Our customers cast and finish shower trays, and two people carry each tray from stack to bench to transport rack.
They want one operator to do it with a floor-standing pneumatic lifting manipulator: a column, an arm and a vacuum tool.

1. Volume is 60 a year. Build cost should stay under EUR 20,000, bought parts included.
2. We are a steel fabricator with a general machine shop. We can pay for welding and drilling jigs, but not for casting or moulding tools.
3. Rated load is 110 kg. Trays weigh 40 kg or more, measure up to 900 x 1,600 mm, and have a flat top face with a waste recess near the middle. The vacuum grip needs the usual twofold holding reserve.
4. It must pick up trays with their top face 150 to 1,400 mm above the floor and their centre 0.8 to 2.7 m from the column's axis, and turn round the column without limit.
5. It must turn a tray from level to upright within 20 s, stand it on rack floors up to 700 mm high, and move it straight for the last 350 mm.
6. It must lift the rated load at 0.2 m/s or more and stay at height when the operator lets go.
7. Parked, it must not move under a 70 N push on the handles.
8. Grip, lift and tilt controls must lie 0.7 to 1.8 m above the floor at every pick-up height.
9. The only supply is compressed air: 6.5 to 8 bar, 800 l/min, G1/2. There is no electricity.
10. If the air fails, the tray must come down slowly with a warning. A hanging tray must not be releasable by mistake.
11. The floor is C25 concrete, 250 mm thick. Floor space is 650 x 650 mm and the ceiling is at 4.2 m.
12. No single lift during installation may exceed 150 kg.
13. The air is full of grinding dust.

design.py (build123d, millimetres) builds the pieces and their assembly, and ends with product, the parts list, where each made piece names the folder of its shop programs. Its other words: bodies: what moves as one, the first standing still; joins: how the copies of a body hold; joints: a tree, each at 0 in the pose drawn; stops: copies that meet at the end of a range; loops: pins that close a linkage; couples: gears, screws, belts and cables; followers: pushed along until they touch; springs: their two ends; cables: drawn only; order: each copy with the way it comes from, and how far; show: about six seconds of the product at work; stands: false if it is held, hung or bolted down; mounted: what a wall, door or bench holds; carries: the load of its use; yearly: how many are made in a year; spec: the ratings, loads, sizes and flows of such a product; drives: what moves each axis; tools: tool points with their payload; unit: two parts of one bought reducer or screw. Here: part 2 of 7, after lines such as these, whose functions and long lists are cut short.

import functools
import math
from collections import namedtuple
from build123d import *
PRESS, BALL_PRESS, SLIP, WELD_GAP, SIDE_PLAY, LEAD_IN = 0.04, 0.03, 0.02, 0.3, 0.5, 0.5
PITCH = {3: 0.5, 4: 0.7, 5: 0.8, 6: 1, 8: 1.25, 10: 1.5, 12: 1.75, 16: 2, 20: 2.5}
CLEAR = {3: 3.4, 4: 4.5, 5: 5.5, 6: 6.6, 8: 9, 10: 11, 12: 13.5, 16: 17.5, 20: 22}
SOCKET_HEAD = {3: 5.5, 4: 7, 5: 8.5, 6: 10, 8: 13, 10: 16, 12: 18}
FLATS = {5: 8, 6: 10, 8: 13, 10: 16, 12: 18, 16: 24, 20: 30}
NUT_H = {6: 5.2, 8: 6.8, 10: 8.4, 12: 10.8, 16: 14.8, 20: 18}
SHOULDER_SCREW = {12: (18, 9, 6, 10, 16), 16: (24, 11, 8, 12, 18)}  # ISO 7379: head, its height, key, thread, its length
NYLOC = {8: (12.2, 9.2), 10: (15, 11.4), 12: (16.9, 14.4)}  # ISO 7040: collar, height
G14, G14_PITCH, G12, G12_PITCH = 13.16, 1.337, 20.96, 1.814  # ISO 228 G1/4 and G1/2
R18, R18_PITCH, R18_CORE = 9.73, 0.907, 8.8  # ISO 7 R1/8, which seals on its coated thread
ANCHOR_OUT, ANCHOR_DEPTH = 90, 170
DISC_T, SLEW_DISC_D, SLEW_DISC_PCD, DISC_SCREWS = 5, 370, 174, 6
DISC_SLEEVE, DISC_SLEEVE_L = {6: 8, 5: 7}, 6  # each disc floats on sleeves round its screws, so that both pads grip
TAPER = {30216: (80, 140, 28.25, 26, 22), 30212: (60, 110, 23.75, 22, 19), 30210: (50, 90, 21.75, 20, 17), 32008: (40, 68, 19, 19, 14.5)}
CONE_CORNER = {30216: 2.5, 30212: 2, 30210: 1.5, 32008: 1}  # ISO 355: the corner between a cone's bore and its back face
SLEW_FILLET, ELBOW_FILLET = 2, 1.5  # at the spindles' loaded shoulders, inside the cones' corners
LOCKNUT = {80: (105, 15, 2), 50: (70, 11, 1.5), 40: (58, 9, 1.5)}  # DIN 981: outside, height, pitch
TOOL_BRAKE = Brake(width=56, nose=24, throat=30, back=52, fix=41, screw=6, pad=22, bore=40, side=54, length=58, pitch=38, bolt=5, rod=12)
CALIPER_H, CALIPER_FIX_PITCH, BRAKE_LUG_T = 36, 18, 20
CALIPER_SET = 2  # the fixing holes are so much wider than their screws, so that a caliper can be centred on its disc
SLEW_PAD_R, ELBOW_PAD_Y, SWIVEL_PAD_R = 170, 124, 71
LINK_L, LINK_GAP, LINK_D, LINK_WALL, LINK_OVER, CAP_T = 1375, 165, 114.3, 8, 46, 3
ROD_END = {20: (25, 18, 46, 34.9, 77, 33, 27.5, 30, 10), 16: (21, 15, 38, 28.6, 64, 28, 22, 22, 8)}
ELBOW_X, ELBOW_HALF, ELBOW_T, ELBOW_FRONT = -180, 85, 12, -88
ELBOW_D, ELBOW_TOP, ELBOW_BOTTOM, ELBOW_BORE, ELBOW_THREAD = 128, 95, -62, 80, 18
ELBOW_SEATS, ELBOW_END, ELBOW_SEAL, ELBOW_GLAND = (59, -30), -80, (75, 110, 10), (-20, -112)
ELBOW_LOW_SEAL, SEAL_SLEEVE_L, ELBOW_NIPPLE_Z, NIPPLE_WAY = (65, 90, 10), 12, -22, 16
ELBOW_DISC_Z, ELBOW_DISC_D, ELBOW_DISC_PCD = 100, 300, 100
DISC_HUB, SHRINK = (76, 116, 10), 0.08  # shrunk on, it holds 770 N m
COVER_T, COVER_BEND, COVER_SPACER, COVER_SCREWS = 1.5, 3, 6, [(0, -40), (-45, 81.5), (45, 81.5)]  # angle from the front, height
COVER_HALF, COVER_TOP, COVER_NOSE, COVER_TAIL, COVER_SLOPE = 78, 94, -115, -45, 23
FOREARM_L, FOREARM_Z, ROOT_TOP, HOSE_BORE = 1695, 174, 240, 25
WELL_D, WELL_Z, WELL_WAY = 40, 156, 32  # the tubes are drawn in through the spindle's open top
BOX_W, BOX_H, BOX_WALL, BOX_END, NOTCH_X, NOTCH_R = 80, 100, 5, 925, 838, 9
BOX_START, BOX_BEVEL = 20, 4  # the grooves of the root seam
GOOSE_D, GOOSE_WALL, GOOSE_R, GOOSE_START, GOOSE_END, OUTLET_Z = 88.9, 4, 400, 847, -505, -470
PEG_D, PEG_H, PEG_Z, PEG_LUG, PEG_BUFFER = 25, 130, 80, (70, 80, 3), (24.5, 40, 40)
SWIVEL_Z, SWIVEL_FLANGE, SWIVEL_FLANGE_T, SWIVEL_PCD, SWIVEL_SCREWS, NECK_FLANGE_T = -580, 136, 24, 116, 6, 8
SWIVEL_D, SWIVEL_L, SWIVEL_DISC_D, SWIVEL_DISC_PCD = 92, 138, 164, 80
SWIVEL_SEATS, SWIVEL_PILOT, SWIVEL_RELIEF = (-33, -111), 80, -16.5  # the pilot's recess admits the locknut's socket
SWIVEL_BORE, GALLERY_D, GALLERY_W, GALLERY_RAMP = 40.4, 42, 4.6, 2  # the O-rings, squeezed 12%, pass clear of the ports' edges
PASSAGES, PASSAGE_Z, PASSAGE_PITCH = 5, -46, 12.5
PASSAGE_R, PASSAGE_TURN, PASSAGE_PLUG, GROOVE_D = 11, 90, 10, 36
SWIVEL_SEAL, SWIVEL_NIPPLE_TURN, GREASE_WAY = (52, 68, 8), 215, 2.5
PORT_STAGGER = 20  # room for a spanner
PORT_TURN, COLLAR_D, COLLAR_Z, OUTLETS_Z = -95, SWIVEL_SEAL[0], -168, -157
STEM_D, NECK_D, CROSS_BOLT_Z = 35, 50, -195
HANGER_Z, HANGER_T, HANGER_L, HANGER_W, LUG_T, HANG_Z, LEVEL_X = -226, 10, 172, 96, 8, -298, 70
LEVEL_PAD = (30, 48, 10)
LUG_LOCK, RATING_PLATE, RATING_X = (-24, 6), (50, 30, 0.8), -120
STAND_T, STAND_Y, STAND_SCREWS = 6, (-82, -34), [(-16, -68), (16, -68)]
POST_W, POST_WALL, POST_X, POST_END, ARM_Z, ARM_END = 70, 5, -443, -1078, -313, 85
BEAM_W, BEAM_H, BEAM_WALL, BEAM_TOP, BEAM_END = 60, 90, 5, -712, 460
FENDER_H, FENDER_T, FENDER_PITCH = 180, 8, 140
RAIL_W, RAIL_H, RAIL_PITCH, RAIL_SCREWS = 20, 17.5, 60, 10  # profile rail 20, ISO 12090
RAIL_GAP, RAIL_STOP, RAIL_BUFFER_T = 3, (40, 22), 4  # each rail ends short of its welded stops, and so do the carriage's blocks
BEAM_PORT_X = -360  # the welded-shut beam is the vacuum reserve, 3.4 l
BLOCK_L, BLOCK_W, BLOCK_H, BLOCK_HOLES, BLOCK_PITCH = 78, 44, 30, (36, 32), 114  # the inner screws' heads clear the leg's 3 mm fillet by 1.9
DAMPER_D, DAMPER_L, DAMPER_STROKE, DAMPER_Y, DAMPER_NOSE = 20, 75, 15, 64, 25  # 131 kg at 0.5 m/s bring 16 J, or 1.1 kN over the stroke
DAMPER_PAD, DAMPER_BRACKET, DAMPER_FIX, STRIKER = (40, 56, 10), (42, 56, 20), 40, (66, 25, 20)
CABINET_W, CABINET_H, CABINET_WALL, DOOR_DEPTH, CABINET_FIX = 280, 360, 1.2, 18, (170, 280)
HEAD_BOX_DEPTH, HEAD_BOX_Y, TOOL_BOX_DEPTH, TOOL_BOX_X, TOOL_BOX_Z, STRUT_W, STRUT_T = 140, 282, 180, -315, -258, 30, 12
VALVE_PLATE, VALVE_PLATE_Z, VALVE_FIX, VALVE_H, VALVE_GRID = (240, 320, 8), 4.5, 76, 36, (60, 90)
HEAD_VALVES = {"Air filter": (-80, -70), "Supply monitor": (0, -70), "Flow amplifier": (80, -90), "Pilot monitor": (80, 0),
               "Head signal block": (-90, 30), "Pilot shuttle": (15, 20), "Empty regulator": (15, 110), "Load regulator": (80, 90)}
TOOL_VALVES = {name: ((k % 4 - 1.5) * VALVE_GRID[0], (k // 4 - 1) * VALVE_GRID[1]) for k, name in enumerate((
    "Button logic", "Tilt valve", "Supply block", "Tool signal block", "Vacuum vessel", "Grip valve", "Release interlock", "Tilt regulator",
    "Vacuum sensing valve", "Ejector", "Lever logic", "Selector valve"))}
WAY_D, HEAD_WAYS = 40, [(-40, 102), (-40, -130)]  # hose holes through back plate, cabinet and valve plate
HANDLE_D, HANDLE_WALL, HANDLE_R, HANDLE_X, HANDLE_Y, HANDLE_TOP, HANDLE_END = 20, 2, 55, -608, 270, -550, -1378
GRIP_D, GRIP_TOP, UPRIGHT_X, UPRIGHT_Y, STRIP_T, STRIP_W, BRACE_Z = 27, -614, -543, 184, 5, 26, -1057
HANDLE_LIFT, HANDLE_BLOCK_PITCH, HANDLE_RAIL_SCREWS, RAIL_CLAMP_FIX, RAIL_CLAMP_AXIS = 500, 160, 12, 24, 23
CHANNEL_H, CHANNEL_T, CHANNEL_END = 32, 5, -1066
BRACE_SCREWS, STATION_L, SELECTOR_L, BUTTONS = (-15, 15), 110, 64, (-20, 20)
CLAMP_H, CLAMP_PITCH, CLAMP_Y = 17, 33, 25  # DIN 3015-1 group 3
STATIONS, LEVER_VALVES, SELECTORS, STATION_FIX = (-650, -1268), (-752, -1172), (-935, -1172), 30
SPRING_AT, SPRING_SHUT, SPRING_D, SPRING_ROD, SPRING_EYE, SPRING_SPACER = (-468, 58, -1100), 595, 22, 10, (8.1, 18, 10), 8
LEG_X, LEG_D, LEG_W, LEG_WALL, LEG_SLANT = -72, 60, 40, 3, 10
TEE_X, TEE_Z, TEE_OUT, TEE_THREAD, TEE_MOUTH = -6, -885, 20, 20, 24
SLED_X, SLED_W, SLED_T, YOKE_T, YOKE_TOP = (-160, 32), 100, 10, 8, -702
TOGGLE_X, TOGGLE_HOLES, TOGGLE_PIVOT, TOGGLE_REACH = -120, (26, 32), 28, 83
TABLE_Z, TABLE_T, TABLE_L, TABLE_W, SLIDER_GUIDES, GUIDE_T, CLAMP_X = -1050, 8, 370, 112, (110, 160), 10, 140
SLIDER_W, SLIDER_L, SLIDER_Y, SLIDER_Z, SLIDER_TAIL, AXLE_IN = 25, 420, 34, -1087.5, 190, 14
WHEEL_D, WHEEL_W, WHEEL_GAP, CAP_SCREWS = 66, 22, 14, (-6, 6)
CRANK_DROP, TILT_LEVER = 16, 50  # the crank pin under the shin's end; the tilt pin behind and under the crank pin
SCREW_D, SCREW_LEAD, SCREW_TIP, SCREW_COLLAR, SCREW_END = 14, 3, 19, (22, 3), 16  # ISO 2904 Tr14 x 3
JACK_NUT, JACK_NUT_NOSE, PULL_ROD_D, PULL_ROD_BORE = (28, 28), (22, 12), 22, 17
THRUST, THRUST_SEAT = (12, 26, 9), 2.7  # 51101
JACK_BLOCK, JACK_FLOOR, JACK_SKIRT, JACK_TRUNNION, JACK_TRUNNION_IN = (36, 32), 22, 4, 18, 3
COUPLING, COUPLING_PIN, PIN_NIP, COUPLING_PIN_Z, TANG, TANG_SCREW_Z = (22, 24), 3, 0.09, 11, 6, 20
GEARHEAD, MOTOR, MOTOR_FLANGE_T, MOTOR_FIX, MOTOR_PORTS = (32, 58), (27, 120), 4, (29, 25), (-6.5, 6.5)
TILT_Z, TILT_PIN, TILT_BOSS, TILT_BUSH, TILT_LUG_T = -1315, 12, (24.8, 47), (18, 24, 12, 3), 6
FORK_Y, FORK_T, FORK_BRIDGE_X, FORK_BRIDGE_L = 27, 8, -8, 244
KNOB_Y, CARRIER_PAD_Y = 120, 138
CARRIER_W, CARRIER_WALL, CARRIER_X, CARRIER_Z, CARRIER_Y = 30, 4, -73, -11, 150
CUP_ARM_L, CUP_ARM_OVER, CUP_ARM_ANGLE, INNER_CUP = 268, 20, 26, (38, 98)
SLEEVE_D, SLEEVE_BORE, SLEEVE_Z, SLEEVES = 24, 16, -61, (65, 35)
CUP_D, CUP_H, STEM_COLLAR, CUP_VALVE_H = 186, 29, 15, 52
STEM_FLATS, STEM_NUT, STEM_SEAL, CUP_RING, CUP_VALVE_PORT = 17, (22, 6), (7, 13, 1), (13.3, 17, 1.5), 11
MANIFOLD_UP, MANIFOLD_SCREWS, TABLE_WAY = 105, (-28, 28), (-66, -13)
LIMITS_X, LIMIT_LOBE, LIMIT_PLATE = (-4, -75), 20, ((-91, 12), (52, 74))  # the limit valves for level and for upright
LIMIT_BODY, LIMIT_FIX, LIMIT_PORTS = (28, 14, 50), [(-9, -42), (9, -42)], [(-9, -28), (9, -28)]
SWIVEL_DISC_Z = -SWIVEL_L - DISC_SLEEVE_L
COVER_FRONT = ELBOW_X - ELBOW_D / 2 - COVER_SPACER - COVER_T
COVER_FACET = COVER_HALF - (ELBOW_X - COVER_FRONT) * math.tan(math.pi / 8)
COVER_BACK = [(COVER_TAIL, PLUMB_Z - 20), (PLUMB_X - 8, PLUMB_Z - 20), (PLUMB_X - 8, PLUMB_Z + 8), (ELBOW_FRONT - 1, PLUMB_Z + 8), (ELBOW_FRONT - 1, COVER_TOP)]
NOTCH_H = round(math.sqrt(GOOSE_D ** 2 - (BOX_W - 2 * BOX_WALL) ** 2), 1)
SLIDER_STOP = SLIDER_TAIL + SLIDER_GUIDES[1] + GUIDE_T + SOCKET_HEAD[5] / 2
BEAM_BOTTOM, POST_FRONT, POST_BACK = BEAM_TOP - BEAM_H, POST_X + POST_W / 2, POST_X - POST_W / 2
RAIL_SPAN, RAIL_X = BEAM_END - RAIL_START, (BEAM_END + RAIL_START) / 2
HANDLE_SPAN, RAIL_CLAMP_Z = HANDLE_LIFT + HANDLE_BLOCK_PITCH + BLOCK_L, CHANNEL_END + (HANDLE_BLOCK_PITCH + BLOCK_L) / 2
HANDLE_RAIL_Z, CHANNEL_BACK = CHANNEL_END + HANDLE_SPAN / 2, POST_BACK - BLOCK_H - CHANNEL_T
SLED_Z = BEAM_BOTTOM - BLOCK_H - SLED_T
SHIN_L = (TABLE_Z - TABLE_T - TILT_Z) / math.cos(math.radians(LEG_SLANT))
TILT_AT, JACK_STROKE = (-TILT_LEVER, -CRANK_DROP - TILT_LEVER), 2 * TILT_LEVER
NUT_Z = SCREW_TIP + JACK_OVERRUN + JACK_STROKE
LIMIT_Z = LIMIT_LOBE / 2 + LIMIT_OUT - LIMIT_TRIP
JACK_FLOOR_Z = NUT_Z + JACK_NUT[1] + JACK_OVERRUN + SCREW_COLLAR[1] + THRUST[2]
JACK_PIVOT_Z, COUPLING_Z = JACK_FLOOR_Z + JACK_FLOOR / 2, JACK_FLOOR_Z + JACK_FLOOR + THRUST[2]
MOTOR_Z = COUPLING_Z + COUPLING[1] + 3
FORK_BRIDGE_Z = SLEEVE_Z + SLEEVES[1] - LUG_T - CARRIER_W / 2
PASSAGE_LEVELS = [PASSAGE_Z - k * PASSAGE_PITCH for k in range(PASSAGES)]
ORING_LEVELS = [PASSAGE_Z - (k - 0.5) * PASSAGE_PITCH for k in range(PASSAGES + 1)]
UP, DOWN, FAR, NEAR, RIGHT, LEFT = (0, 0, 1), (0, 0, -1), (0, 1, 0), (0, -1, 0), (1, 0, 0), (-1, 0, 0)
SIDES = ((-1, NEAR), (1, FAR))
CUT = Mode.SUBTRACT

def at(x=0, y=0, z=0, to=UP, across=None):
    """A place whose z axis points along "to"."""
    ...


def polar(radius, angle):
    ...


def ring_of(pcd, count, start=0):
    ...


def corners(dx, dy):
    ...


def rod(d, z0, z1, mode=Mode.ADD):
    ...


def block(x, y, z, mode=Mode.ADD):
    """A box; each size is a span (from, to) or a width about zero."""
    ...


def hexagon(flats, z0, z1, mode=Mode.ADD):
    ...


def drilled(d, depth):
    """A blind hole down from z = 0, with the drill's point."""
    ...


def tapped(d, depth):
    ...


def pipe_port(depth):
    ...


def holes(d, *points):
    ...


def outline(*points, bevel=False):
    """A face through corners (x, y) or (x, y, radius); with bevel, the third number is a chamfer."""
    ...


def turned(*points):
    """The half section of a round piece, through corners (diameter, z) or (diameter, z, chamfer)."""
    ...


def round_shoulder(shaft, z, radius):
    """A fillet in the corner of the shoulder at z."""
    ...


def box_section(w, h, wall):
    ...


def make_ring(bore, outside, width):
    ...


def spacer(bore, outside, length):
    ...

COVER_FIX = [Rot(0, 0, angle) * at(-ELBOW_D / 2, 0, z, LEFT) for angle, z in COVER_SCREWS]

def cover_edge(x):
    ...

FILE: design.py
def make_elbow_cover():
    def skin(wall):
        shift, radius, half = wall * math.tan(math.pi / 8), COVER_BEND + COVER_T - wall, COVER_HALF - wall
        side = [(COVER_TAIL, half), (COVER_FRONT + COVER_FACET + shift, half, radius), (COVER_FRONT + wall, COVER_HALF - COVER_FACET - shift, radius)]
        return side + [(x, -y, *rest) for x, y, *rest in side[::-1]]

    with BuildPart() as cover:
        extrude(outline(*skin(0), *skin(COVER_T)[::-1]), 250, both=True)
        extrude(Plane.XZ * outline((COVER_FRONT - 1, COVER_TOP), (COVER_FRONT - 1, COVER_NOSE), (COVER_FRONT + COVER_T, COVER_NOSE),
                                   (COVER_TAIL, cover_edge(COVER_TAIL)), *COVER_BACK),
                2 * COVER_HALF, both=True, mode=Mode.INTERSECT)
        with Locations((ELBOW_X, 0)), Locations(*COVER_FIX):
            rod(CLEAR[5], 0, 2 * COVER_SPACER, CUT)
        with Locations(at(ELBOW_X, 0, ELBOW_NIPPLE_Z, FAR)):
            rod(NIPPLE_WAY, 0, 2 * COVER_HALF, CUT)
    return cover.part


def make_cover_floor():
    stretch, half = 1 / math.cos(math.radians(COVER_SLOPE)), COVER_HALF - COVER_T / 3
    side = [((COVER_TAIL - COVER_FRONT - COVER_T) * stretch, half), ((COVER_FACET - COVER_T) * stretch, half), (0, half - COVER_FACET + COVER_T)]
    with BuildPart() as floor:
        extrude(outline(*side, *[(x, -y) for x, y in side[::-1]]), COVER_T, UP)
    return floor.part


# ---------------------------------------------------------------- forearm and swivel

def make_elbow_spindle():
    """The forearm's moment turns with it, so its cones need no press and it drops in from above."""
    upper, lower, land, hub = TAPER[30212][0] - SLIP, TAPER[30210][0], ELBOW_SEAL[0], DISC_HUB[0] + SHRINK
    shoulder, seat, relief = ELBOW_SEATS[0] + TAPER[30212][2], ELBOW_DISC_Z + DISC_SLEEVE_L, ELBOW_END + ELBOW_THREAD
    with BuildPart() as spindle:
        revolve(turned((HOSE_BORE, ELBOW_END), (lower, ELBOW_END, 1.2), (lower, relief), (lower - 2.4, relief), (lower - 2.4, relief + 3), (lower, relief + 3),
                       (lower, ELBOW_SEATS[1] + 5), (upper - 1, ELBOW_SEATS[1] + 15), (upper - 1, ELBOW_SEATS[0] - 2), (upper, ELBOW_SEATS[0]),
                       (upper, shoulder), (land, shoulder, 1), (land, seat - 2), (hub, seat), (hub, seat + DISC_HUB[2]), (BOX_W, seat + DISC_HUB[2]),
                       (BOX_W, ROOT_TOP, 2), (WELL_D, ROOT_TOP, 1), (WELL_D, WELL_Z), (HOSE_BORE, WELL_Z)))
        round_shoulder(spindle, shoulder, ELBOW_FILLET)
        with Locations(at(z=FOREARM_Z, to=RIGHT)):
            rod(WELL_WAY, 0, BOX_W, CUT)
    return spindle.part


def make_disc_hub():
    """Goes on the spindle only when the forearm is welded, so that the torch reaches the seam under the box."""
    with BuildPart() as hub:
        add(spacer(*DISC_HUB))
        with Locations(*ring_of(ELBOW_DISC_PCD, DISC_SCREWS)):
            rod(6, 0, DISC_HUB[2], CUT)
    return hub.part


def make_seal_sleeve():
    """Between the elbow's bottom cone and its locknut; the lower seal runs on it."""
    return spacer(TAPER[30210][0] + 0.05, ELBOW_LOW_SEAL[0], SEAL_SLEEVE_L)


def make_forearm_box():
    """Welded through all round: the flanges are bevelled, and the square ends of the sides make 60 degree grooves with the spindle.
    With the slide out the rated load stresses the seam to 88 MPa, and each lift by 54."""
    with BuildPart() as box:
        extrude(Plane.YZ.offset(BOX_START) * box_section(BOX_W, BOX_H, BOX_WALL), BOX_END - BOX_START)
        rod(BOX_W, -BOX_H, BOX_H, CUT)
        with Locations(at(z=(BOX_H - BOX_BEVEL) / 2), at(z=(BOX_BEVEL - BOX_H) / 2, to=DOWN)):
            Cone(BOX_W / 2, BOX_W / 2 + BOX_BEVEL, BOX_BEVEL, mode=CUT)
        with BuildSketch(Plane.XZ):  # the side walls make way for the gooseneck
            with Locations((BOX_END, 0)):
                RectangleRounded(2 * (BOX_END - NOTCH_X), NOTCH_H, NOTCH_R)
        extrude(amount=BOX_W, both=True, mode=CUT)
    return box.part


def make_box_bulkhead():
    """Shuts the box at the root of its notch, and takes the end of the gooseneck."""
    with BuildPart() as bulkhead:
        with BuildSketch():
            Circle(GOOSE_D / 2)
            Rectangle(GOOSE_D + 2, NOTCH_H - NOTCH_R - 2, mode=Mode.INTERSECT)
            RectangleRounded(BOX_W - 2 * BOX_WALL, BOX_H - 2 * BOX_WALL, BOX_WALL + 1)
            holes(BOX_W - 4 * BOX_WALL, (0, 0))
        extrude(amount=LUG_T)
    return bulkhead.part


def make_box_end():
    half, low, high = BOX_W / 2, NOTCH_H / 2, BOX_H / 2
    with BuildPart() as end:
        with BuildSketch():
            add(outline((-half, low), (half, low), (half, high, 2 * BOX_WALL), (-half, high, 2 * BOX_WALL)))
            holes(GOOSE_D, (0, 0))
        extrude(amount=BOX_WALL)
    return end.part


def make_gooseneck():
    with BuildPart() as neck:
        with BuildLine(Plane.XZ):
            FilletPolyline((GOOSE_START, FOREARM_Z), (FOREARM_L, FOREARM_Z), (FOREARM_L, GOOSE_END), radius=GOOSE_R)
        with BuildSketch(Plane(at(GOOSE_START, 0, FOREARM_Z, RIGHT))):
            Circle(GOOSE_D / 2)
            Circle(GOOSE_D / 2 - GOOSE_WALL, mode=CUT)
        sweep()
        with Locations(at(FOREARM_L, 0, OUTLET_Z, LEFT)):
            rod(HOSE_BORE, 0, GOOSE_D, CUT)
    return neck.part


def make_peg_lug():
    with BuildPart() as lug:
        block(*PEG_LUG[:2], (0, PEG_LUG[2]))
    return lug.part


def make_stop_peg():
    """Reaches down to where the elbow's cheeks back its stops."""
    with BuildPart() as peg:
        rod(PEG_D, 0, PEG_H)
    return peg.part


def make_neck_flange():
    top, waist = GOOSE_END - SWIVEL_Z, 74
    with BuildPart() as flange:
        revolve(turned((62, -3), (SWIVEL_PILOT - 0.05, -3, LEAD_IN), (SWIVEL_PILOT - 0.05, 0), (SWIVEL_FLANGE, 0, LEAD_IN), (SWIVEL_FLANGE, NECK_FLANGE_T, 1),
                       (waist, NECK_FLANGE_T), (waist, NECK_FLANGE_T + 4), (62, NECK_FLANGE_T + 4)))
        with Locations(*ring_of(SWIVEL_PCD, SWIVEL_SCREWS)):
            rod(CLEAR[8], 0, top, CUT)
    return flange.part


def make_reducer():
    height = GOOSE_END - SWIVEL_Z - NECK_FLANGE_T - 4
    with BuildPart() as reducer:
        revolve(turned((62, 0), (74, 0), (GOOSE_D, height - 18), (GOOSE_D, height), (GOOSE_D - 2 * GOOSE_WALL, height), (62, 10)))
    return reducer.part


SWIVEL_NIPPLE = Rot(0, 0, SWIVEL_NIPPLE_TURN) * at(SWIVEL_D / 2, 0, SWIVEL_SEATS[1] + 1.5, RIGHT)


def make_swivel_housing():
    bore, seat, half = SWIVEL_BORE, TAPER[32008][1] - PRESS, GALLERY_W / 2
    upper, lower = SWIVEL_SEATS
    galleries = [corner for z in PASSAGE_LEVELS
                 for corner in ((bore, z + half + GALLERY_RAMP), (GALLERY_D, z + half), (GALLERY_D, z - half), (bore, z - half - GALLERY_RAMP))]
    with BuildPart() as housing:
        revolve(turned((seat, -SWIVEL_L, 1), (SWIVEL_D, -SWIVEL_L, LEAD_IN), (SWIVEL_D, -SWIVEL_FLANGE_T), (SWIVEL_FLANGE, -SWIVEL_FLANGE_T, 1),
                       (SWIVEL_FLANGE, 0, 1), (SWIVEL_PILOT, 0, LEAD_IN), (SWIVEL_PILOT, SWIVEL_RELIEF), (seat, SWIVEL_RELIEF, 1), (seat, upper),
                       (60, upper), (60, upper - 3), (bore, upper - 3, 1), *galleries,
                       (bore, lower + 3 + GALLERY_RAMP), (GALLERY_D, lower + 3), (60, lower + 3), (60, lower), (seat, lower)))
        with Locations(*ring_of(SWIVEL_PCD, SWIVEL_SCREWS)):
            rod(CLEAR[8], -SWIVEL_FLANGE_T, 0, CUT)
        with Locations(*[at(x, y, -SWIVEL_L, DOWN) for x, y in ring_of(SWIVEL_DISC_PCD, 4)]):
            tapped(5, 9)
        with Locations(*[Rot(0, 0, PORT_TURN + k % 2 * PORT_STAGGER) * at(SWIVEL_D / 2, 0, z, RIGHT) for k, z in enumerate(PASSAGE_LEVELS)]):
            pipe_port(11)
            rod(4.5, -SWIVEL_D / 2, 0, CUT)
        with Locations(SWIVEL_NIPPLE):
            tapped(6, 6)
            rod(GREASE_WAY, -SWIVEL_D / 2, 0, CUT)
    return housing.part


def make_swivel_shaft():
    """Carries the tool, and five air passages between its O-rings."""
    d, top, shoulder, end = TAPER[32008][0], -2, SWIVEL_SEATS[1] - TAPER[32008][2], HANGER_Z + 2
    with BuildPart() as shaft:
        revolve(turned((0, end), (STEM_D - 0.04, end, 1), (STEM_D - 0.04, COLLAR_Z), (COLLAR_D, COLLAR_Z, 1), (COLLAR_D, shoulder, 1),
                       (d + PRESS, shoulder), (d + PRESS, SWIVEL_SEATS[1]), (d, SWIVEL_SEATS[1] + 2), (d, top, 1.2), (0, top)))
        grooves = [(z, 3.3, GROOVE_D) for z in ORING_LEVELS] + [(z, 5, GROOVE_D) for z in PASSAGE_LEVELS] + [(SWIVEL_RELIEF, 3, d - 2.4)]
        for z, width, root in grooves:
            with Locations((0, 0, z - width / 2)):
                add(make_ring(root, d + 2, width), mode=CUT)
        for k, z in enumerate(PASSAGE_LEVELS):
            turn = Rot(0, 0, PASSAGE_TURN + 360 * k / PASSAGES)
            with Locations(turn * at(PASSAGE_R, 0, top)):
                drilled(8, top - OUTLETS_Z + 4)
                drilled(PASSAGE_PLUG - PITCH[PASSAGE_PLUG], 80)
                rod(PASSAGE_PLUG, -16, 0, CUT)  # tapped for the plug
            with Locations(turn * at(z=z, to=RIGHT)):
                rod(4.5, PASSAGE_R, d, CUT)
            with Locations(turn * at(COLLAR_D / 2, 0, OUTLETS_Z, RIGHT)):
                pipe_port(13)
        with Locations(at(z=CROSS_BOLT_Z, to=RIGHT)):
            rod(10.2, -STEM_D, STEM_D, CUT)
    return shaft.part


# ---------------------------------------------------------------- tool frame

def make_hanger_neck():
    with BuildPart() as neck:
        add(spacer(STEM_D, NECK_D, COLLAR_Z - HANGER_Z))
        with Locations(at(z=CROSS_BOLT_Z - HANGER_Z, to=RIGHT)):
            rod(10.2, -NECK_D, NECK_D, CUT)
    return neck.part


def make_hanger_plate():
    x, y, tab = HANGER_L / 2, HANGER_W / 2, TOOL_BRAKE.width / 2 + STAND_T + 3
    with BuildPart() as plate:
        with BuildSketch():
            add(outline((x, y, 6), (-x, y, 6), (-x, -y, 6), (-tab, -y, 6), (-tab, STAND_Y[0], 6), (tab, STAND_Y[0], 6), (tab, -y, 6), (x, -y, 6)))
            holes(10, (-LEVEL_X, 0), (LEVEL_X, 0))
            holes(CLEAR[6], *STAND_SCREWS)
            holes(12, (0, 0))  # drains the neck
        extrude(amount=HANGER_T)
    return plate.part


def make_hanger_lug():
    top, x = HANGER_Z - HANGER_T - HANG_Z, HANGER_L / 2 - 6
    with BuildPart() as lug:
        with BuildSketch():
            add(outline((x, top), (-x, top), (-x, top - 8), (0, -26, 18), (x, top - 8)))
            holes(12.2, (0, 0))
            holes(8, LUG_LOCK)
        extrude(amount=LUG_T)
    return lug.part


def make_caliper_cheek():
    """Drawn in the tool's y and z."""
    middle, back, foot = SWIVEL_DISC_Z + DISC_T / 2, -SWIVEL_PAD_R - TOOL_BRAKE.back, HANGER_Z + STAND_T
    with BuildPart() as cheek:
        with BuildSketch():
            add(outline((STAND_Y[0], foot), (STAND_Y[1], foot), (-48, middle - 10, 4), (-62, middle - 10, 3), (-72, middle - 36, 3), (-86, middle - 10, 3),
                        (-86, middle + CALIPER_H / 2, 3), (back, middle + CALIPER_H / 2, 3), (back, middle - CALIPER_H / 2, 10)))
            holes(TOOL_BRAKE.screw + CALIPER_SET, *[(-SWIVEL_PAD_R - TOOL_BRAKE.fix, middle + k * CALIPER_FIX_PITCH / 2) for k in (-1, 1)])
            holes(12, (-62, foot + 28))
        extrude(amount=STAND_T)
    return cheek.part


def make_caliper_foot():
    with BuildPart() as foot:
        block(TOOL_BRAKE.width + 2 * STAND_T + 6, STAND_Y, (0, STAND_T))
        with Locations(*STAND_SCREWS):
            rod(6, 0, STAND_T, CUT)
        with Locations(*[(k * TOOL_BRAKE.pitch / 2, TOOL_BRAKE.pitch / 2 - SWIVEL_PAD_R) for k in (-1, 1)]):
            rod(11, 0, STAND_T, CUT)  # room for two of the cylinder's screw heads
    return foot.part


def make_tool_arm():
    with BuildPart() as arm:
        extrude(Plane.YZ.offset(POST_BACK) * box_section(POST_W, POST_W, POST_WALL), ARM_END - POST_BACK)
        split(bisect_by=Plane((POST_X, 0, 0), z_dir=(1, 0, 1)))
        with Locations(at(z=HANG_Z - ARM_Z, to=FAR)):
            rod(12.2, -POST_W, POST_W, CUT)
    return arm.part


def make_level_pad():
    with BuildPart() as pad:
        block(*LEVEL_PAD[:2], (0, LEVEL_PAD[2]))
    return pad.part


def make_arm_cap():
    with BuildPart() as cap:
        with BuildSketch():
            RectangleRounded(POST_W - 2, POST_W - 2, 2 * POST_WALL - 1)
            holes(34, (0, 0))
        extrude(amount=CAP_T)
    return cap.part


def make_post():
    with BuildPart() as post:
        extrude(box_section(POST_W, POST_W, POST_WALL), ARM_Z + POST_W / 2 - POST_END)
        split(bisect_by=Plane((0, 0, ARM_Z - POST_END), z_dir=(-1, 0, -1)))
        with Locations(*[at(z=(FENDER_H + k * FENDER_PITCH) / 2, to=RIGHT) for k in (-1, 1)]):
            rod(5, 0, POST_W, CUT)
        with Locations(at(z=HANDLE_RAIL_Z - POST_END, to=LEFT, across=UP)), GridLocations(RAIL_PITCH, 0, HANDLE_RAIL_SCREWS, 1):
            rod(5, 0, POST_W, CUT)
    return post.part


def make_fender():
    with BuildPart() as fender:
        with BuildSketch():
            RectangleRounded(POST_W, FENDER_H, 4)
            holes(CLEAR[5], (0, -FENDER_PITCH / 2), (0, FENDER_PITCH / 2))
        extrude(amount=FENDER_T)
    return fender.part


def make_beam():
    with BuildPart() as beam:
        extrude(Plane.YZ.offset(POST_FRONT) * box_section(BEAM_W, BEAM_H, BEAM_WALL), BEAM_END - POST_FRONT)
        with Locations((RAIL_X, 0)), GridLocations(RAIL_PITCH, 0, RAIL_SCREWS, 1):
            rod(5, -BEAM_H, 0, CUT)
        with Locations(at(x=BEAM_PORT_X, to=FAR)):
            rod(R18, 0, BEAM_W, CUT)
    return beam.part


def make_beam_brace():
    with BuildPart() as brace:
        with BuildSketch():
            Polygon((12, 0), (82, 0), (82, 5), (5, 82), (0, 82), (0, 12), align=None)
        extrude(amount=STRIP_T)
    return brace.part


def make_beam_cap():
    with BuildPart() as cap:
        with BuildSketch():
            RectangleRounded(BEAM_W, BEAM_H + 22, 4, align=(Align.CENTER, Align.MAX))
        extrude(amount=STRIP_T)
    return cap.part


def make_rail_stop(thickness=LUG_T):
    half, height = RAIL_STOP[0] / 2, RAIL_STOP[1]
    with BuildPart() as stop:
        with BuildSketch():
            add(outline((-half, 0), (-half, -height, 4), (half, -height, 4), (half, 0)))
        extrude(amount=thickness)
    return stop.part


def make_damper_pad():
    """Welded on the beam, so that no screw pierces the vacuum reserve; the yoke passes over it."""
    with BuildPart() as pad:
        with BuildSketch():
            RectangleRounded(*DAMPER_PAD[:2], 4)
            holes(6, (0, -DAMPER_FIX / 2), (0, DAMPER_FIX / 2))
        extrude(amount=DAMPER_PAD[2])
    return pad.part


def make_damper_bracket():
    """The origin is on the damper's axis, and x points away from the beam."""
    with BuildPart() as bracket:
        with BuildSketch():
            with Locations((BEAM_W / 2 + DAMPER_PAD[2] - DAMPER_Y, 0)):
                Rectangle(*DAMPER_BRACKET[:2], align=(Align.MIN, Align.CENTER))
            holes(DAMPER_D, (0, 0))  # M20 x 1.5
        extrude(amount=DAMPER_BRACKET[2])
        with Locations(*[at(0, k * DAMPER_FIX / 2, DAMPER_BRACKET[2] / 2, RIGHT) for k in (-1, 1)]):
            rod(CLEAR[6], -DAMPER_Y, DAMPER_Y, CUT)
    return bracket.part


def make_box_strut():
    with BuildPart() as strut:
        block(STRUT_T, STRUT_W, CABINET_FIX[1] + 24)
        with Locations(*[at(0, -STRUT_W / 2, k * CABINET_FIX[1] / 2, NEAR) for k in (-1, 1)]):
            tapped(6, 10)
    return strut.part

def valve_plate(valves, ways):
    with BuildPart() as plate:
        with BuildSketch():
            RectangleRounded(*VALVE_PLATE[:2], 6)
            holes(CLEAR[6], *corners(*CABINET_FIX))
            with Locations(*valves.values()):
                holes(5, (0, -VALVE_FIX / 2), (0, VALVE_FIX / 2))
            for way in ways:
                holes(WAY_D, way)
        extrude(amount=VALVE_PLATE[2])
    return plate.part


def make_head_valve_plate():
    return valve_plate(HEAD_VALVES, HEAD_WAYS)


def make_tool_valve_plate():
    return valve_plate(TOOL_VALVES, [])


# ---------------------------------------------------------------- handle

CHANNEL_SCREWS = [(k * HANDLE_BLOCK_PITCH / 2 + z, y) for k in (-1, 1) for z, y in corners(*BLOCK_HOLES)] + [(k * RAIL_CLAMP_FIX / 2, 0) for k in (-1, 1)]


def make_handle_channel():
    """Rides on the rail behind the post; the origin is on its back, level with the rail clamp."""
    with BuildPart() as channel:
        with BuildSketch(Plane.XY.offset(CHANNEL_END - RAIL_CLAMP_Z)):
            Rectangle(POST_W, CHANNEL_H, align=(Align.CENTER, Align.MIN))
            with Locations((0, CHANNEL_T)):
                Rectangle(POST_W - 2 * CHANNEL_T, CHANNEL_H, align=(Align.CENTER, Align.MIN), mode=CUT)
        extrude(amount=HANDLE_TOP - CLAMP_H - CHANNEL_END)
        with Locations(*[at(x, 0, z, FAR) for z, x in CHANNEL_SCREWS]):
            rod(CLEAR[5], 0, CHANNEL_T, CUT)
        with Locations(at(y=CHANNEL_T + BLOCK_H - RAIL_CLAMP_AXIS, to=LEFT)):
            rod(CLEAR[8], 0, POST_W, CUT)
    return channel.part


def make_spring_lug():
    """Carries an eye of the handle's gas spring; one stands on the post and one on the channel."""
    root = POST_W / 2 - SPRING_AT[1]
    with BuildPart() as lug:
        with BuildSketch():
            add(outline((root, 105), (root, 65), (-11, 45, 10), (-11, -11, 10), (11, -11, 10), (11, 60, 20), (-12, 105, 5)))
            holes(8, (0, 0))
        extrude(amount=LUG_T)
    return lug.part


def make_handle_bow():
    with BuildPart() as bow:
        with BuildLine(Plane.YZ):
            FilletPolyline((-HANDLE_Y, 0), (-HANDLE_Y, HANDLE_TOP - HANDLE_END), (HANDLE_Y, HANDLE_TOP - HANDLE_END), (HANDLE_Y, 0), radius=HANDLE_R)
        with BuildSketch(Plane(at(y=-HANDLE_Y))):
            Circle(HANDLE_D / 2)
            Circle(HANDLE_D / 2 - HANDLE_WALL, mode=CUT)
        sweep()
    return bow.part


def upright(levels):
    with BuildPart() as tube:
        add(make_ring(HANDLE_D - 2 * HANDLE_WALL, HANDLE_D, HANDLE_TOP - STRIP_T / 2 - HANDLE_END))
        with Locations(*[at(z=z - HANDLE_END + k * STATION_FIX / 2, to=RIGHT) for z in levels for k in (-1, 1)]):
            rod(CLEAR[5], -HANDLE_D, HANDLE_D, CUT)
    return tube.part


def make_near_upright():
    return upright(STATIONS + LEVER_VALVES)


def make_far_upright():
    return upright(STATIONS + SELECTORS)


def make_handle_strip():
    path = [(HANDLE_X, -HANDLE_Y), (UPRIGHT_X, -UPRIGHT_Y), (UPRIGHT_X, UPRIGHT_Y), (HANDLE_X, HANDLE_Y)]
    with BuildPart() as strip:
        with BuildSketch():
            for start, end in zip(path, path[1:]):
                SlotCenterPoint((Vector(start) + Vector(end)) / 2, end, STRIP_W)
            holes(6, *path)  # vents for the tubes
        extrude(amount=STRIP_T)
    return strip.part


def make_handle_tab():
    reach, half = HANDLE_X + HANDLE_D / 2 - UPRIGHT_X, STRIP_W / 2
    with BuildPart() as tab:
        with BuildSketch():
            add(outline((reach, -half), (half, -half, 12), (half, half, 12), (reach, half)))
        extrude(amount=STRIP_T)
    return tab.part


def make_handle_brace():
    with BuildPart() as brace:
        with BuildSketch():
            Rectangle(18, 2 * UPRIGHT_Y - 12)
            holes(HANDLE_D, (0, -UPRIGHT_Y), (0, UPRIGHT_Y))
            holes(CLEAR[6], *[(0, y) for y in BRACE_SCREWS])
        extrude(amount=STRIP_T)
    return brace.part


def make_handle_bracket():
    with BuildPart() as bracket:
        with BuildSketch():
            add(outline((CHANNEL_BACK, 26), (HANDLE_X - 28, 46, 6), (HANDLE_X - 28, -46, 6), (CHANNEL_BACK, -26)))
            with Locations((HANDLE_X, 0)):
                holes(6, *corners(CLAMP_PITCH, 2 * CLAMP_Y))
        extrude(amount=LUG_T)
    return bracket.part


def make_brace_bracket():
    with BuildPart() as bracket:
        with BuildSketch():
            add(outline((CHANNEL_BACK, 26), (UPRIGHT_X - 12, 26, 6), (UPRIGHT_X - 12, -26, 6), (CHANNEL_BACK, -26)))
            holes(6, *[(UPRIGHT_X, y) for y in BRACE_SCREWS])
        extrude(amount=LUG_T)
    return bracket.part


# ---------------------------------------------------------------- carriage, leg and cup carrier

def make_sled():
    with BuildPart() as sled:
        block(SLED_X, SLED_W, (0, SLED_T))
        fillet(sled.edges().filter_by(Axis.Z).group_by(Axis.X)[-1], 8)
        with Locations((LEG_X - BLOCK_PITCH / 2, 0), (LEG_X + BLOCK_PITCH / 2, 0)), Locations(*corners(*BLOCK_HOLES)):
            rod(CLEAR[5], 0, SLED_T, CUT)
        with Locations((LEG_X, 0)):
            rod(12, 0, SLED_T, CUT)  # vents the leg
    return sled.part


def make_yoke_side():
    height = YOKE_TOP - SLED_Z - SLED_T
    with BuildPart() as side:
        with BuildSketch():
            Polygon((0, 0), (98, 0), (56, height), (0, height), align=None)
            add(outline((24, 34, 4), (58, 34, 4), (36, height - 26, 4), (24, height - 26, 4)), mode=CUT)
        extrude(amount=YOKE_T)
    return side.part


def make_yoke_top():
    with BuildPart() as top:
        block((SLED_X[0], TOGGLE_X + 26), SLED_W, (0, YOKE_T))
        with Locations((TOGGLE_X, 0)), Locations(*corners(*TOGGLE_HOLES)):
            rod(6, 0, YOKE_T, CUT)
    return top.part


def make_striker():
    """On the far side of the yoke; its ends meet the dampers."""
    with BuildPart() as striker:
        block((0, STRIKER[0]), *STRIKER[1:])
    return striker.part


def make_leg():
    with BuildPart() as leg:
        extrude(box_section(LEG_D, LEG_W, LEG_WALL), SLED_Z - TABLE_Z)
        with Locations(at(TEE_X, 0, TEE_Z - TABLE_Z, NEAR)):
            rod(TEE_THREAD, -LEG_W, LEG_W, CUT)  # M20 x 1.5 for the conduits' tee and elbow
    return leg.part


def make_leg_gusset():
    with BuildPart() as gusset:
        with BuildSketch():
            Polygon((0, 0), (0, -46), (5, -46), (48, -5), (48, 0), align=None)
        extrude(amount=STRIP_T)
    return gusset.part


def make_table():
    with BuildPart() as table:
        with BuildSketch():
            RectangleRounded(TABLE_L, TABLE_W, 8)
            for k in (-1, 1):
                with Locations((0, k * TABLE_W / 2)):
                    RectangleRounded(2 * SLIDER_GUIDES[0] - 12, 44, 18, mode=CUT)
            holes(6, (-CLAMP_X, -SLIDER_Y), (CLAMP_X, SLIDER_Y))
            RectangleRounded(LEG_D - 2 * LEG_WALL, LEG_W - 2 * LEG_WALL, LEG_WALL, mode=CUT)  # the tilt motor reaches into the leg
            holes(20, TABLE_WAY)
        extrude(amount=TABLE_T)
    return table.part


def make_table_rib():
    with BuildPart() as rib:
        with BuildSketch():
            add(outline((0, 0), (130, 0), (130, 6), (48, 22, 140), (0, 60)))
        extrude(amount=LUG_T)
    return rib.part


def make_slider_guide():
    top, half = TABLE_Z - TABLE_T - SLIDER_Z, TABLE_W / 2 - SLIDER_Y
    with BuildPart() as guide:
        with BuildSketch():
            add(outline((-half, top), (-half, -23, 8), (half, -23, 8), (half, top)))
            with Locations((0, SIDE_PLAY)):
                Rectangle(SLIDER_W + 2 * SIDE_PLAY, SLIDER_W + 2 * SIDE_PLAY, mode=CUT)
        extrude(amount=GUIDE_T)
    return guide.part


def make_slider():
    with BuildPart() as slider:
        block((0, SLIDER_L), SLIDER_W, SLIDER_W)
        fillet(slider.edges().filter_by(Axis.X), 1)
        with Locations(at(x=SLIDER_L - AXLE_IN, to=FAR)):
            rod(10.2, -SLIDER_W, SLIDER_W, CUT)
        with Locations(*[at(z=z, to=LEFT) for z in CAP_SCREWS], at(SLIDER_STOP, 0, -SLIDER_W / 2, DOWN)):
            tapped(5, 9)
    return slider.part


def make_slider_cap():
    with BuildPart() as cap:
        with BuildSketch():
            RectangleRounded(SLIDER_W, 48, 9)
            holes(CLEAR[5], *[(0, z) for z in CAP_SCREWS])
        extrude(amount=STRIP_T)
    return cap.part


def make_shin():
    """The slanted lower leg; its origin is its open lower end."""
    with BuildPart() as shin:
        extrude(box_section(LEG_D, LEG_W, LEG_WALL), SHIN_L + 20)
        split(bisect_by=Plane(Pos(0, 0, SHIN_L) * Rot(0, -LEG_SLANT, 0)), keep=Keep.BOTTOM)
        with Locations(at(z=JACK_PIVOT_Z - CRANK_DROP, to=FAR)):
            rod(JACK_TRUNNION, -LEG_W, LEG_W, CUT)
        with Locations(*[at(z=MANIFOLD_UP + z, to=LEFT) for z in MANIFOLD_SCREWS]):
            rod(4, 0, LEG_D, CUT)
    return shin.part


def make_tilt_boss():
    return spacer(TILT_BUSH[0] - PRESS, *TILT_BOSS)


def make_tilt_lug():
    """A side plate at the foot of the shin, drawn from the same origin."""
    x, y = TILT_AT
    with BuildPart() as lug:
        with BuildSketch():
            add(outline((x - 24, y - 19, 18), (x + 15, y - 19, 18), (-18, -4, 6), (-6, 4, 4), (-6, 48, 4), (-40, 48, 6)))
            holes(TILT_BOSS[0] + 0.2, TILT_AT)
        extrude(amount=TILT_LUG_T)
    return lug.part


def make_limit_plate():
    """Carries both limit valves on the far side of the shin, flush with the tilt lug."""
    with BuildPart() as plate:
        block(*LIMIT_PLATE, (0, TILT_LUG_T))
        fillet(plate.edges().filter_by(Axis.Z), 4)
        with Locations(*[(x, LIMIT_Z) for x in LIMITS_X]), Locations(*[(x, -z) for x, z in LIMIT_FIX]):
            rod(4, 0, TILT_LUG_T, CUT)
    return plate.part


def make_jack_block():
    """Swings on two trunnions in the shin, with a thrust bearing on each side of its floor and the motor on top."""
    with BuildPart() as body:
        block(*JACK_BLOCK, (JACK_FLOOR_Z - JACK_SKIRT, MOTOR_Z))
        rod(THRUST[0] + 0.1, 0, MOTOR_Z, CUT)
        rod(THRUST[1] + 0.1, 0, JACK_FLOOR_Z, CUT)
        rod(THRUST[1] + 0.1, JACK_FLOOR_Z + JACK_FLOOR, MOTOR_Z, CUT)
        with Locations(*[at(0, s * JACK_BLOCK[1] / 2, JACK_PIVOT_Z, to) for s, to in SIDES]):
            rod(JACK_TRUNNION, -JACK_TRUNNION_IN, 0, CUT)
            rod(5, -JACK_BLOCK[1] / 2, 0, CUT)
        with Locations(*[at(z=COUPLING_Z + z, to=RIGHT) for z in (COUPLING_PIN_Z, TANG_SCREW_Z)]):
            rod(2 * COUPLING_PIN, -JACK_BLOCK[0], JACK_BLOCK[0], CUT)  # for the punch and the key that fix the coupling
        with Locations(*[(x, y, MOTOR_Z) for x, y in corners(*MOTOR_FIX)]):
            tapped(3, 7)
    return body.part


def make_jack_trunnion():
    d, length = JACK_TRUNNION - 2 * SLIP, (LEG_W - JACK_BLOCK[1]) / 2 + JACK_TRUNNION_IN
    with BuildPart() as trunnion:
        revolve(turned((CLEAR[5], -length), (d, -length, 0.3), (d, 0, 0.3), (11.2, 0), (CLEAR[5], -2.85)))  # seat for ISO 10642 M5
    return trunnion.part


def make_coupling():
    """Screwed on the lead screw until the bearings have no play, then pinned; its slot takes the motor's tang, and a set screw the backlash."""
    d, length = COUPLING
    with BuildPart() as coupling:
        revolve(turned((THRUST[0], 0), (d, 0, LEAD_IN), (d, length, LEAD_IN), (THRUST[0], length)))
        block(TANG, d + 2, (SCREW_END, length), CUT)
        with Locations(at(z=COUPLING_PIN_Z, to=RIGHT)):
            rod(COUPLING_PIN, -d, d, CUT)
        with Locations(at(z=TANG_SCREW_Z, to=RIGHT)):
            rod(4, 0, d, CUT)
    return coupling.part


def pull_rod_blank():
    nose, top = JACK_NUT_NOSE[0], NUT_Z + JACK_NUT_NOSE[1]
    with BuildPart() as blank:
        revolve(turned((PULL_ROD_BORE, 8), (PULL_ROD_D, 8, 0.3), (PULL_ROD_D, NUT_Z - 16), (JACK_NUT[0], NUT_Z - 10), (JACK_NUT[0], top, LEAD_IN), (nose, top),
                       (nose, NUT_Z - 3), (nose - 1.5, NUT_Z - 3), (nose - 1.5, NUT_Z - 6), (PULL_ROD_BORE, NUT_Z - 7)))
    return blank.part


def make_pull_rod():
    """M22 x 1.5 at the top for the lead screw's nut, and notched at the bottom for a tilt boss."""
    with BuildPart() as pull:
        add(pull_rod_blank())
        with Locations(at(to=FAR)):
            rod(TILT_BOSS[0], -PULL_ROD_D, PULL_ROD_D, CUT)
    return pull.part


def make_fork(*lobes):
    tail, seat_x, seat_z = CARRIER_X - CARRIER_W / 2 - 5, FORK_BRIDGE_X - CARRIER_W / 2, FORK_BRIDGE_Z + CARRIER_W / 2
    with BuildPart() as fork:
        with BuildSketch():
            add(outline((tail, 9, 6), (tail, -32, 10), (-78, -76, 18), (-48, -76, 18), (seat_x, seat_z - CARRIER_W), (seat_x, seat_z, CARRIER_WALL),
                        (15, seat_z, 3), (15, 3, 16)))
            with Locations(Rot(0, 0, -LEG_SLANT)):
                for root, tip in lobes:
                    SlotCenterPoint((Vector(root) + Vector(tip)) / 2, tip, LIMIT_LOBE)
                holes(TILT_PIN, TILT_AT, (0, -CRANK_DROP))
        extrude(amount=FORK_T)
    return fork.part


def make_far_fork():
    """Has a lobe for each limit valve: one stands under its roller when the cups are level, the other a quarter turn later."""
    (x, z), (level, upright) = TILT_AT, LIMITS_X
    return make_fork(((level, -CRANK_DROP), (level, 0)), (TILT_AT, (x + z, z + upright - x)))


def make_fork_bridge():
    """The lower cross tube, under both forks and both cup lugs."""
    with BuildPart() as bridge:
        extrude(box_section(CARRIER_W, CARRIER_W, CARRIER_WALL), FORK_BRIDGE_L / 2, both=True)
    return bridge.part


def make_cross_tube():
    """Its origin is the middle of the mitre with the cup arm."""
    with BuildPart() as tube:
        extrude(Plane.YZ.offset(FORK_Y + FORK_T - CARRIER_Y) * box_section(CARRIER_W, CARRIER_W, CARRIER_WALL), CARRIER_Y)
        split(bisect_by=Plane((0, 0, 0), z_dir=polar(-1, (CUP_ARM_ANGLE - 90) / 2)))
        with Locations(at(x=CARRIER_PAD_Y - CARRIER_Y, to=FAR), *[at(x=KNOB_Y - CARRIER_Y, to=to) for to in (UP, DOWN)]):
            rod(6, 0, CARRIER_W, CUT)  # M6 for the pad, and on either hand for the knob
    return tube.part


def make_cup_arm():
    with BuildPart() as arm:
        extrude(Plane.YZ.offset(-CARRIER_W) * box_section(CARRIER_W, CARRIER_W, CARRIER_WALL), CUP_ARM_L + CARRIER_W + CUP_ARM_OVER)
        split(bisect_by=Plane((0, 0, 0), z_dir=polar(1, (90 - CUP_ARM_ANGLE) / 2)))
        with Locations((CUP_ARM_L, 0)):
            rod(SLEEVE_BORE + 0.2, -CARRIER_W, CARRIER_W, CUT)
    return arm.part


def make_cup_arm_cap():
    with BuildPart() as cap:
        with BuildSketch():
            RectangleRounded(CARRIER_W - 1, CARRIER_W - 1, 2 * CARRIER_WALL - 0.5)
        extrude(amount=CAP_T)
    return cap.part


def make_cup_lug():
    reach = CARRIER_X - 10 - INNER_CUP[0]
    with BuildPart() as lug:
        with BuildSketch():
            add(outline((reach, -28), (22, -20, 17), (22, 20, 17), (reach, 28)))
            holes(SLEEVE_BORE + 0.4, (0, 0))
        extrude(amount=LUG_T)
    return lug.part


def make_outer_sleeve():
    return make_ring(SLEEVE_BORE, SLEEVE_D, SLEEVES[0] - CARRIER_W)


def make_inner_sleeve():
    return make_ring(SLEEVE_BORE, SLEEVE_D, SLEEVES[1] - LUG_T)


def cup_stem(grip):
    """Hollow; G1/4 inside for the cup and outside for its nut and the valve. The valve closes on a washer at its tip, and the cup on a ring under its collar."""
    bore, tip = STEM_SEAL[0], grip + STEM_NUT[1] + CUP_VALVE_PORT
    with BuildPart() as stem:
        revolve(turned((G14, -STEM_COLLAR), (20, -STEM_COLLAR, LEAD_IN), (20, 0, LEAD_IN), (SLEEVE_BORE - 0.4, 0), (SLEEVE_BORE - 0.4, grip - 4, LEAD_IN),
                       (G14, grip - 4), (G14, tip, 1), (bore, tip), (bore, -1.5), (11.8, -3), (11.8, -6), (G14, -6)))
        for s in (-1, 1):
            block(SLEEVE_D, (s * STEM_FLATS / 2, s * SLEEVE_D), (-STEM_COLLAR, 0), CUT)
    return stem.part


def make_outer_stem():
    return cup_stem(SLEEVES[0])


def make_inner_stem():
    return cup_stem(SLEEVES[1])


# ---------------------------------------------------------------- standard parts

@functools.cache
def make_screw(standard, d, length):
    """The origin is the face that bears on the work; the shank points down."""
    with BuildPart() as screw:
        rod(d, -length, 0)
        chamfer(screw.edges().sort_by(Axis.Z)[0], 0.6)
        if standard == "ISO4017":
            hexagon(FLATS[d], 0, 0.64 * d)
        elif standard == "ISO4762":
            rod(SOCKET_HEAD[d], 0, d)
            hexagon(0.8 * d, 0.45 * d, d, CUT)
        elif standard == "ISO7380":
            revolve(Plane.XZ * outline((0, 0), (0.88 * d, 0), (0.88 * d, 0.55 * d, 0.45 * d), (0, 0.55 * d)))
            hexagon(0.62 * d, 0.1 * d, d, CUT)
        elif standard == "ISO10642":
            revolve(turned((0, 0), (2.24 * d, 0), (d, -0.62 * d), (0, -0.62 * d)))
            hexagon(0.62 * d, -0.44 * d, 0, CUT)
        elif standard == "ISO4026":
            hexagon(0.5 * d, -0.5 * d, 0, CUT)
    return screw.part


@functools.cache
def make_anchor_stud():
    """The part of a bonded anchor that stands over the floor."""
    with BuildPart() as stud:  # its length in the concrete is left out
        rod(20, 0, ANCHOR_OUT)
        chamfer(stud.edges().sort_by(Axis.Z)[-1], 1.5)
    return stud.part


def make_nut(d, flats=None, height=None):
    with BuildPart() as nut:
        hexagon(flats or FLATS[d], 0, height or NUT_H[d])
        Hole(d / 2)
    return nut.part


@functools.cache
def make_nyloc(d):
    collar, height = NYLOC[d]
    with BuildPart() as nut:
        revolve(turned((0, 0), (collar, 0), (collar, height, 1), (0, height)))
        hexagon(FLATS[d], 0, NUT_H[d])
        Hole(d / 2)
    return nut.part


def make_locknut(d):
    outside, height, _ = LOCKNUT[d]
    with BuildPart() as nut:
        revolve(turned((d, 0), (outside, 0, 4), (outside, height), (d, height)))
        with PolarLocations(outside / 2, 4):
            block(6, 7, (0, height), CUT)
    return nut.part


def raceway(number, z):
    bore, outside = TAPER[number][:2]
    return 0.42 * bore + 0.58 * outside + 0.54 * z


@functools.cache
def make_taper_cup(number):
    _, outside, _, _, cup = TAPER[number]
    with BuildPart() as ring:
        revolve(turned((raceway(number, 0), 0), (outside, 0, 1), (outside, cup), (raceway(number, cup), cup)))
    return ring.part


@functools.cache
def make_taper_cone(number):
    """The inner ring with its rollers as one band."""
    bore, outside, width, cone, cup = TAPER[number]
    rib, front = bore + 0.3 * (outside - bore), width - cone
    with BuildPart() as ring:
        revolve(turned((bore, front), (rib, front), (rib, front + 3), (raceway(number, front + 2) - 0.06, front + 2), (raceway(number, cup) - 0.06, cup),
                       (rib + 3, cup + 2), (rib + 3, width), (bore, width, CONE_CORNER[number])))
    return ring.part


@functools.cache
def make_inner_ring(bore, outside, width):
    race = bore + 0.32 * (outside - bore)
    with BuildPart() as ring:
        revolve(turned((bore, 0, LEAD_IN), (race, 0), (race, 0.2 * width), (race + 6, 0.3 * width), (race + 6, 0.7 * width), (race, 0.8 * width), (race, width),
                       (bore, width, LEAD_IN)))
    return ring.part


@functools.cache
def make_outer_ring(bore, outside, width):
    race = bore + 0.32 * (outside - bore) + 0.06
    with BuildPart() as ring:
        revolve(turned((outside, 0, LEAD_IN), (outside - 8, 0), (outside - 8, 0.4), (race, 0.4), (race, 0.2 * width - 0.02), (race + 6, 0.3 * width - 0.02),
                       (race + 6, 0.7 * width + 0.02),
                       (race, 0.8 * width + 0.02), (race, width - 0.4), (outside - 8, width - 0.4), (outside - 8, width), (outside, width, LEAD_IN)))
    return ring.part


def make_shaft_seal(bore, outside, width):
    with BuildPart() as seal:
        revolve(turned((outside, 0, 0.8), (outside, width), (bore + 3, width), (bore, 3), (bore, 2), (bore + 6, 2), (bore + 8, width - 3),
                       (outside - 6, width - 3), (outside - 6, 0)))
    return seal.part


def make_o_ring(bore, cord):
    with BuildPart() as ring:
        Torus((bore + cord) / 2, cord / 2)
    return ring.part


def make_rod_end(d):
    _, width, eye, ball, reach, thread, neck, flats, hex_l = ROD_END[d]
    with BuildPart() as end:
        with Locations(at(to=FAR)):
            rod(eye, -width / 2, width / 2)
        fillet(end.edges().filter_by(GeomType.CIRCLE), 2.5)
        rod(neck, -reach, -(ball + eye) / 4)
        hexagon(flats + 0.2, -reach, hex_l - reach)
        rod(d, -reach, thread - reach, CUT)
        Sphere(ball / 2 + 0.03, mode=CUT)
    return end.part


def make_rod_end_ball(d):
    with BuildPart() as ball:
        Sphere(ROD_END[d][3] / 2, rotation=(90, 0, 0))
        block(2 * d, ROD_END[d][0], 2 * d, Mode.INTERSECT)
        with Locations(at(to=FAR)):
            rod(d, -d, d, CUT)
    return ball.part


def rail_section(play):
    half, waist = RAIL_W / 2 + play, RAIL_W / 2 - 2.8 + play
    side = [(half, -play), (half, 0.45 * RAIL_H), (waist, 0.58 * RAIL_H), (waist, 0.68 * RAIL_H), (half, 0.8 * RAIL_H), (half, RAIL_H + play)]
    return Plane.YZ * outline(*side, *[(-y, z) for y, z in side[::-1]])


def make_rail(length, count):
    with BuildPart() as rail:
        extrude(rail_section(0), length / 2, both=True)
        with Locations((0, 0, RAIL_H)), GridLocations(RAIL_PITCH, 0, count, 1):
            CounterBoreHole(3, 4.75, 8.5)
    return rail.part


def make_rail_block():
    with BuildPart() as runner:
        block(51, BLOCK_W, (4.6, BLOCK_H))
        block(BLOCK_L, BLOCK_W - 2, (4.6, BLOCK_H - 1.5))
        extrude(rail_section(0.05), BLOCK_L, both=True, mode=CUT)
        with Locations(*corners(*BLOCK_HOLES)):
            rod(5, BLOCK_H - 7, BLOCK_H, CUT)
    return runner.part


def make_rail_clamp():
    """Its lever draws two jaws onto the rail; they are left undrawn."""
    with BuildPart() as clamp:
        block(38, BLOCK_W, (4.6, BLOCK_H))
        extrude(rail_section(0), BLOCK_L, both=True, mode=CUT)
        with Locations((-RAIL_CLAMP_FIX / 2, 0), (RAIL_CLAMP_FIX / 2, 0)):
            rod(5, BLOCK_H - 7, BLOCK_H, CUT)
        with Locations(at(z=RAIL_CLAMP_AXIS, to=FAR)):
            rod(6, 7, BLOCK_W, CUT)
    return clamp.part


def make_dowel(d, length):
    with BuildPart() as dowel:
        rod(d, 0, length)
        chamfer(dowel.edges().filter_by(GeomType.CIRCLE), LEAD_IN)
    return dowel.part


def make_tilt_bush():
    outside, flange, length, rim = TILT_BUSH
    with BuildPart() as bush:
        revolve(turned((TILT_PIN + 0.03, rim), (flange, rim), (flange, 0), (outside, 0), (outside, rim - length, LEAD_IN), (TILT_PIN + 0.03, rim - length)))
    return bush.part


def make_shoulder_screw(d, grip):
    head, height, key, tip, length = SHOULDER_SCREW[d]
    with BuildPart() as screw:
        revolve(turned((0, height), (head, height, 1), (head, 0), (d - SLIP, 0), (d - SLIP, -grip), (tip, -grip), (tip, -grip - length, 1), (0, -grip - length)))
        hexagon(key, height - 5, height, CUT)
    return screw.part


def make_grease_nipple():
    with BuildPart() as nipple:
        revolve(turned((0, -5.5), (6, -5.5, 0.6), (6, 3), (4.9, 4.4), (4.9, 5.8), (6.5, 6.8), (6.5, 7.9), (3.2, 10.5), (0, 10.5)))  # DIN 71412 A
        hexagon(7, 0, 3)
    return nipple.part
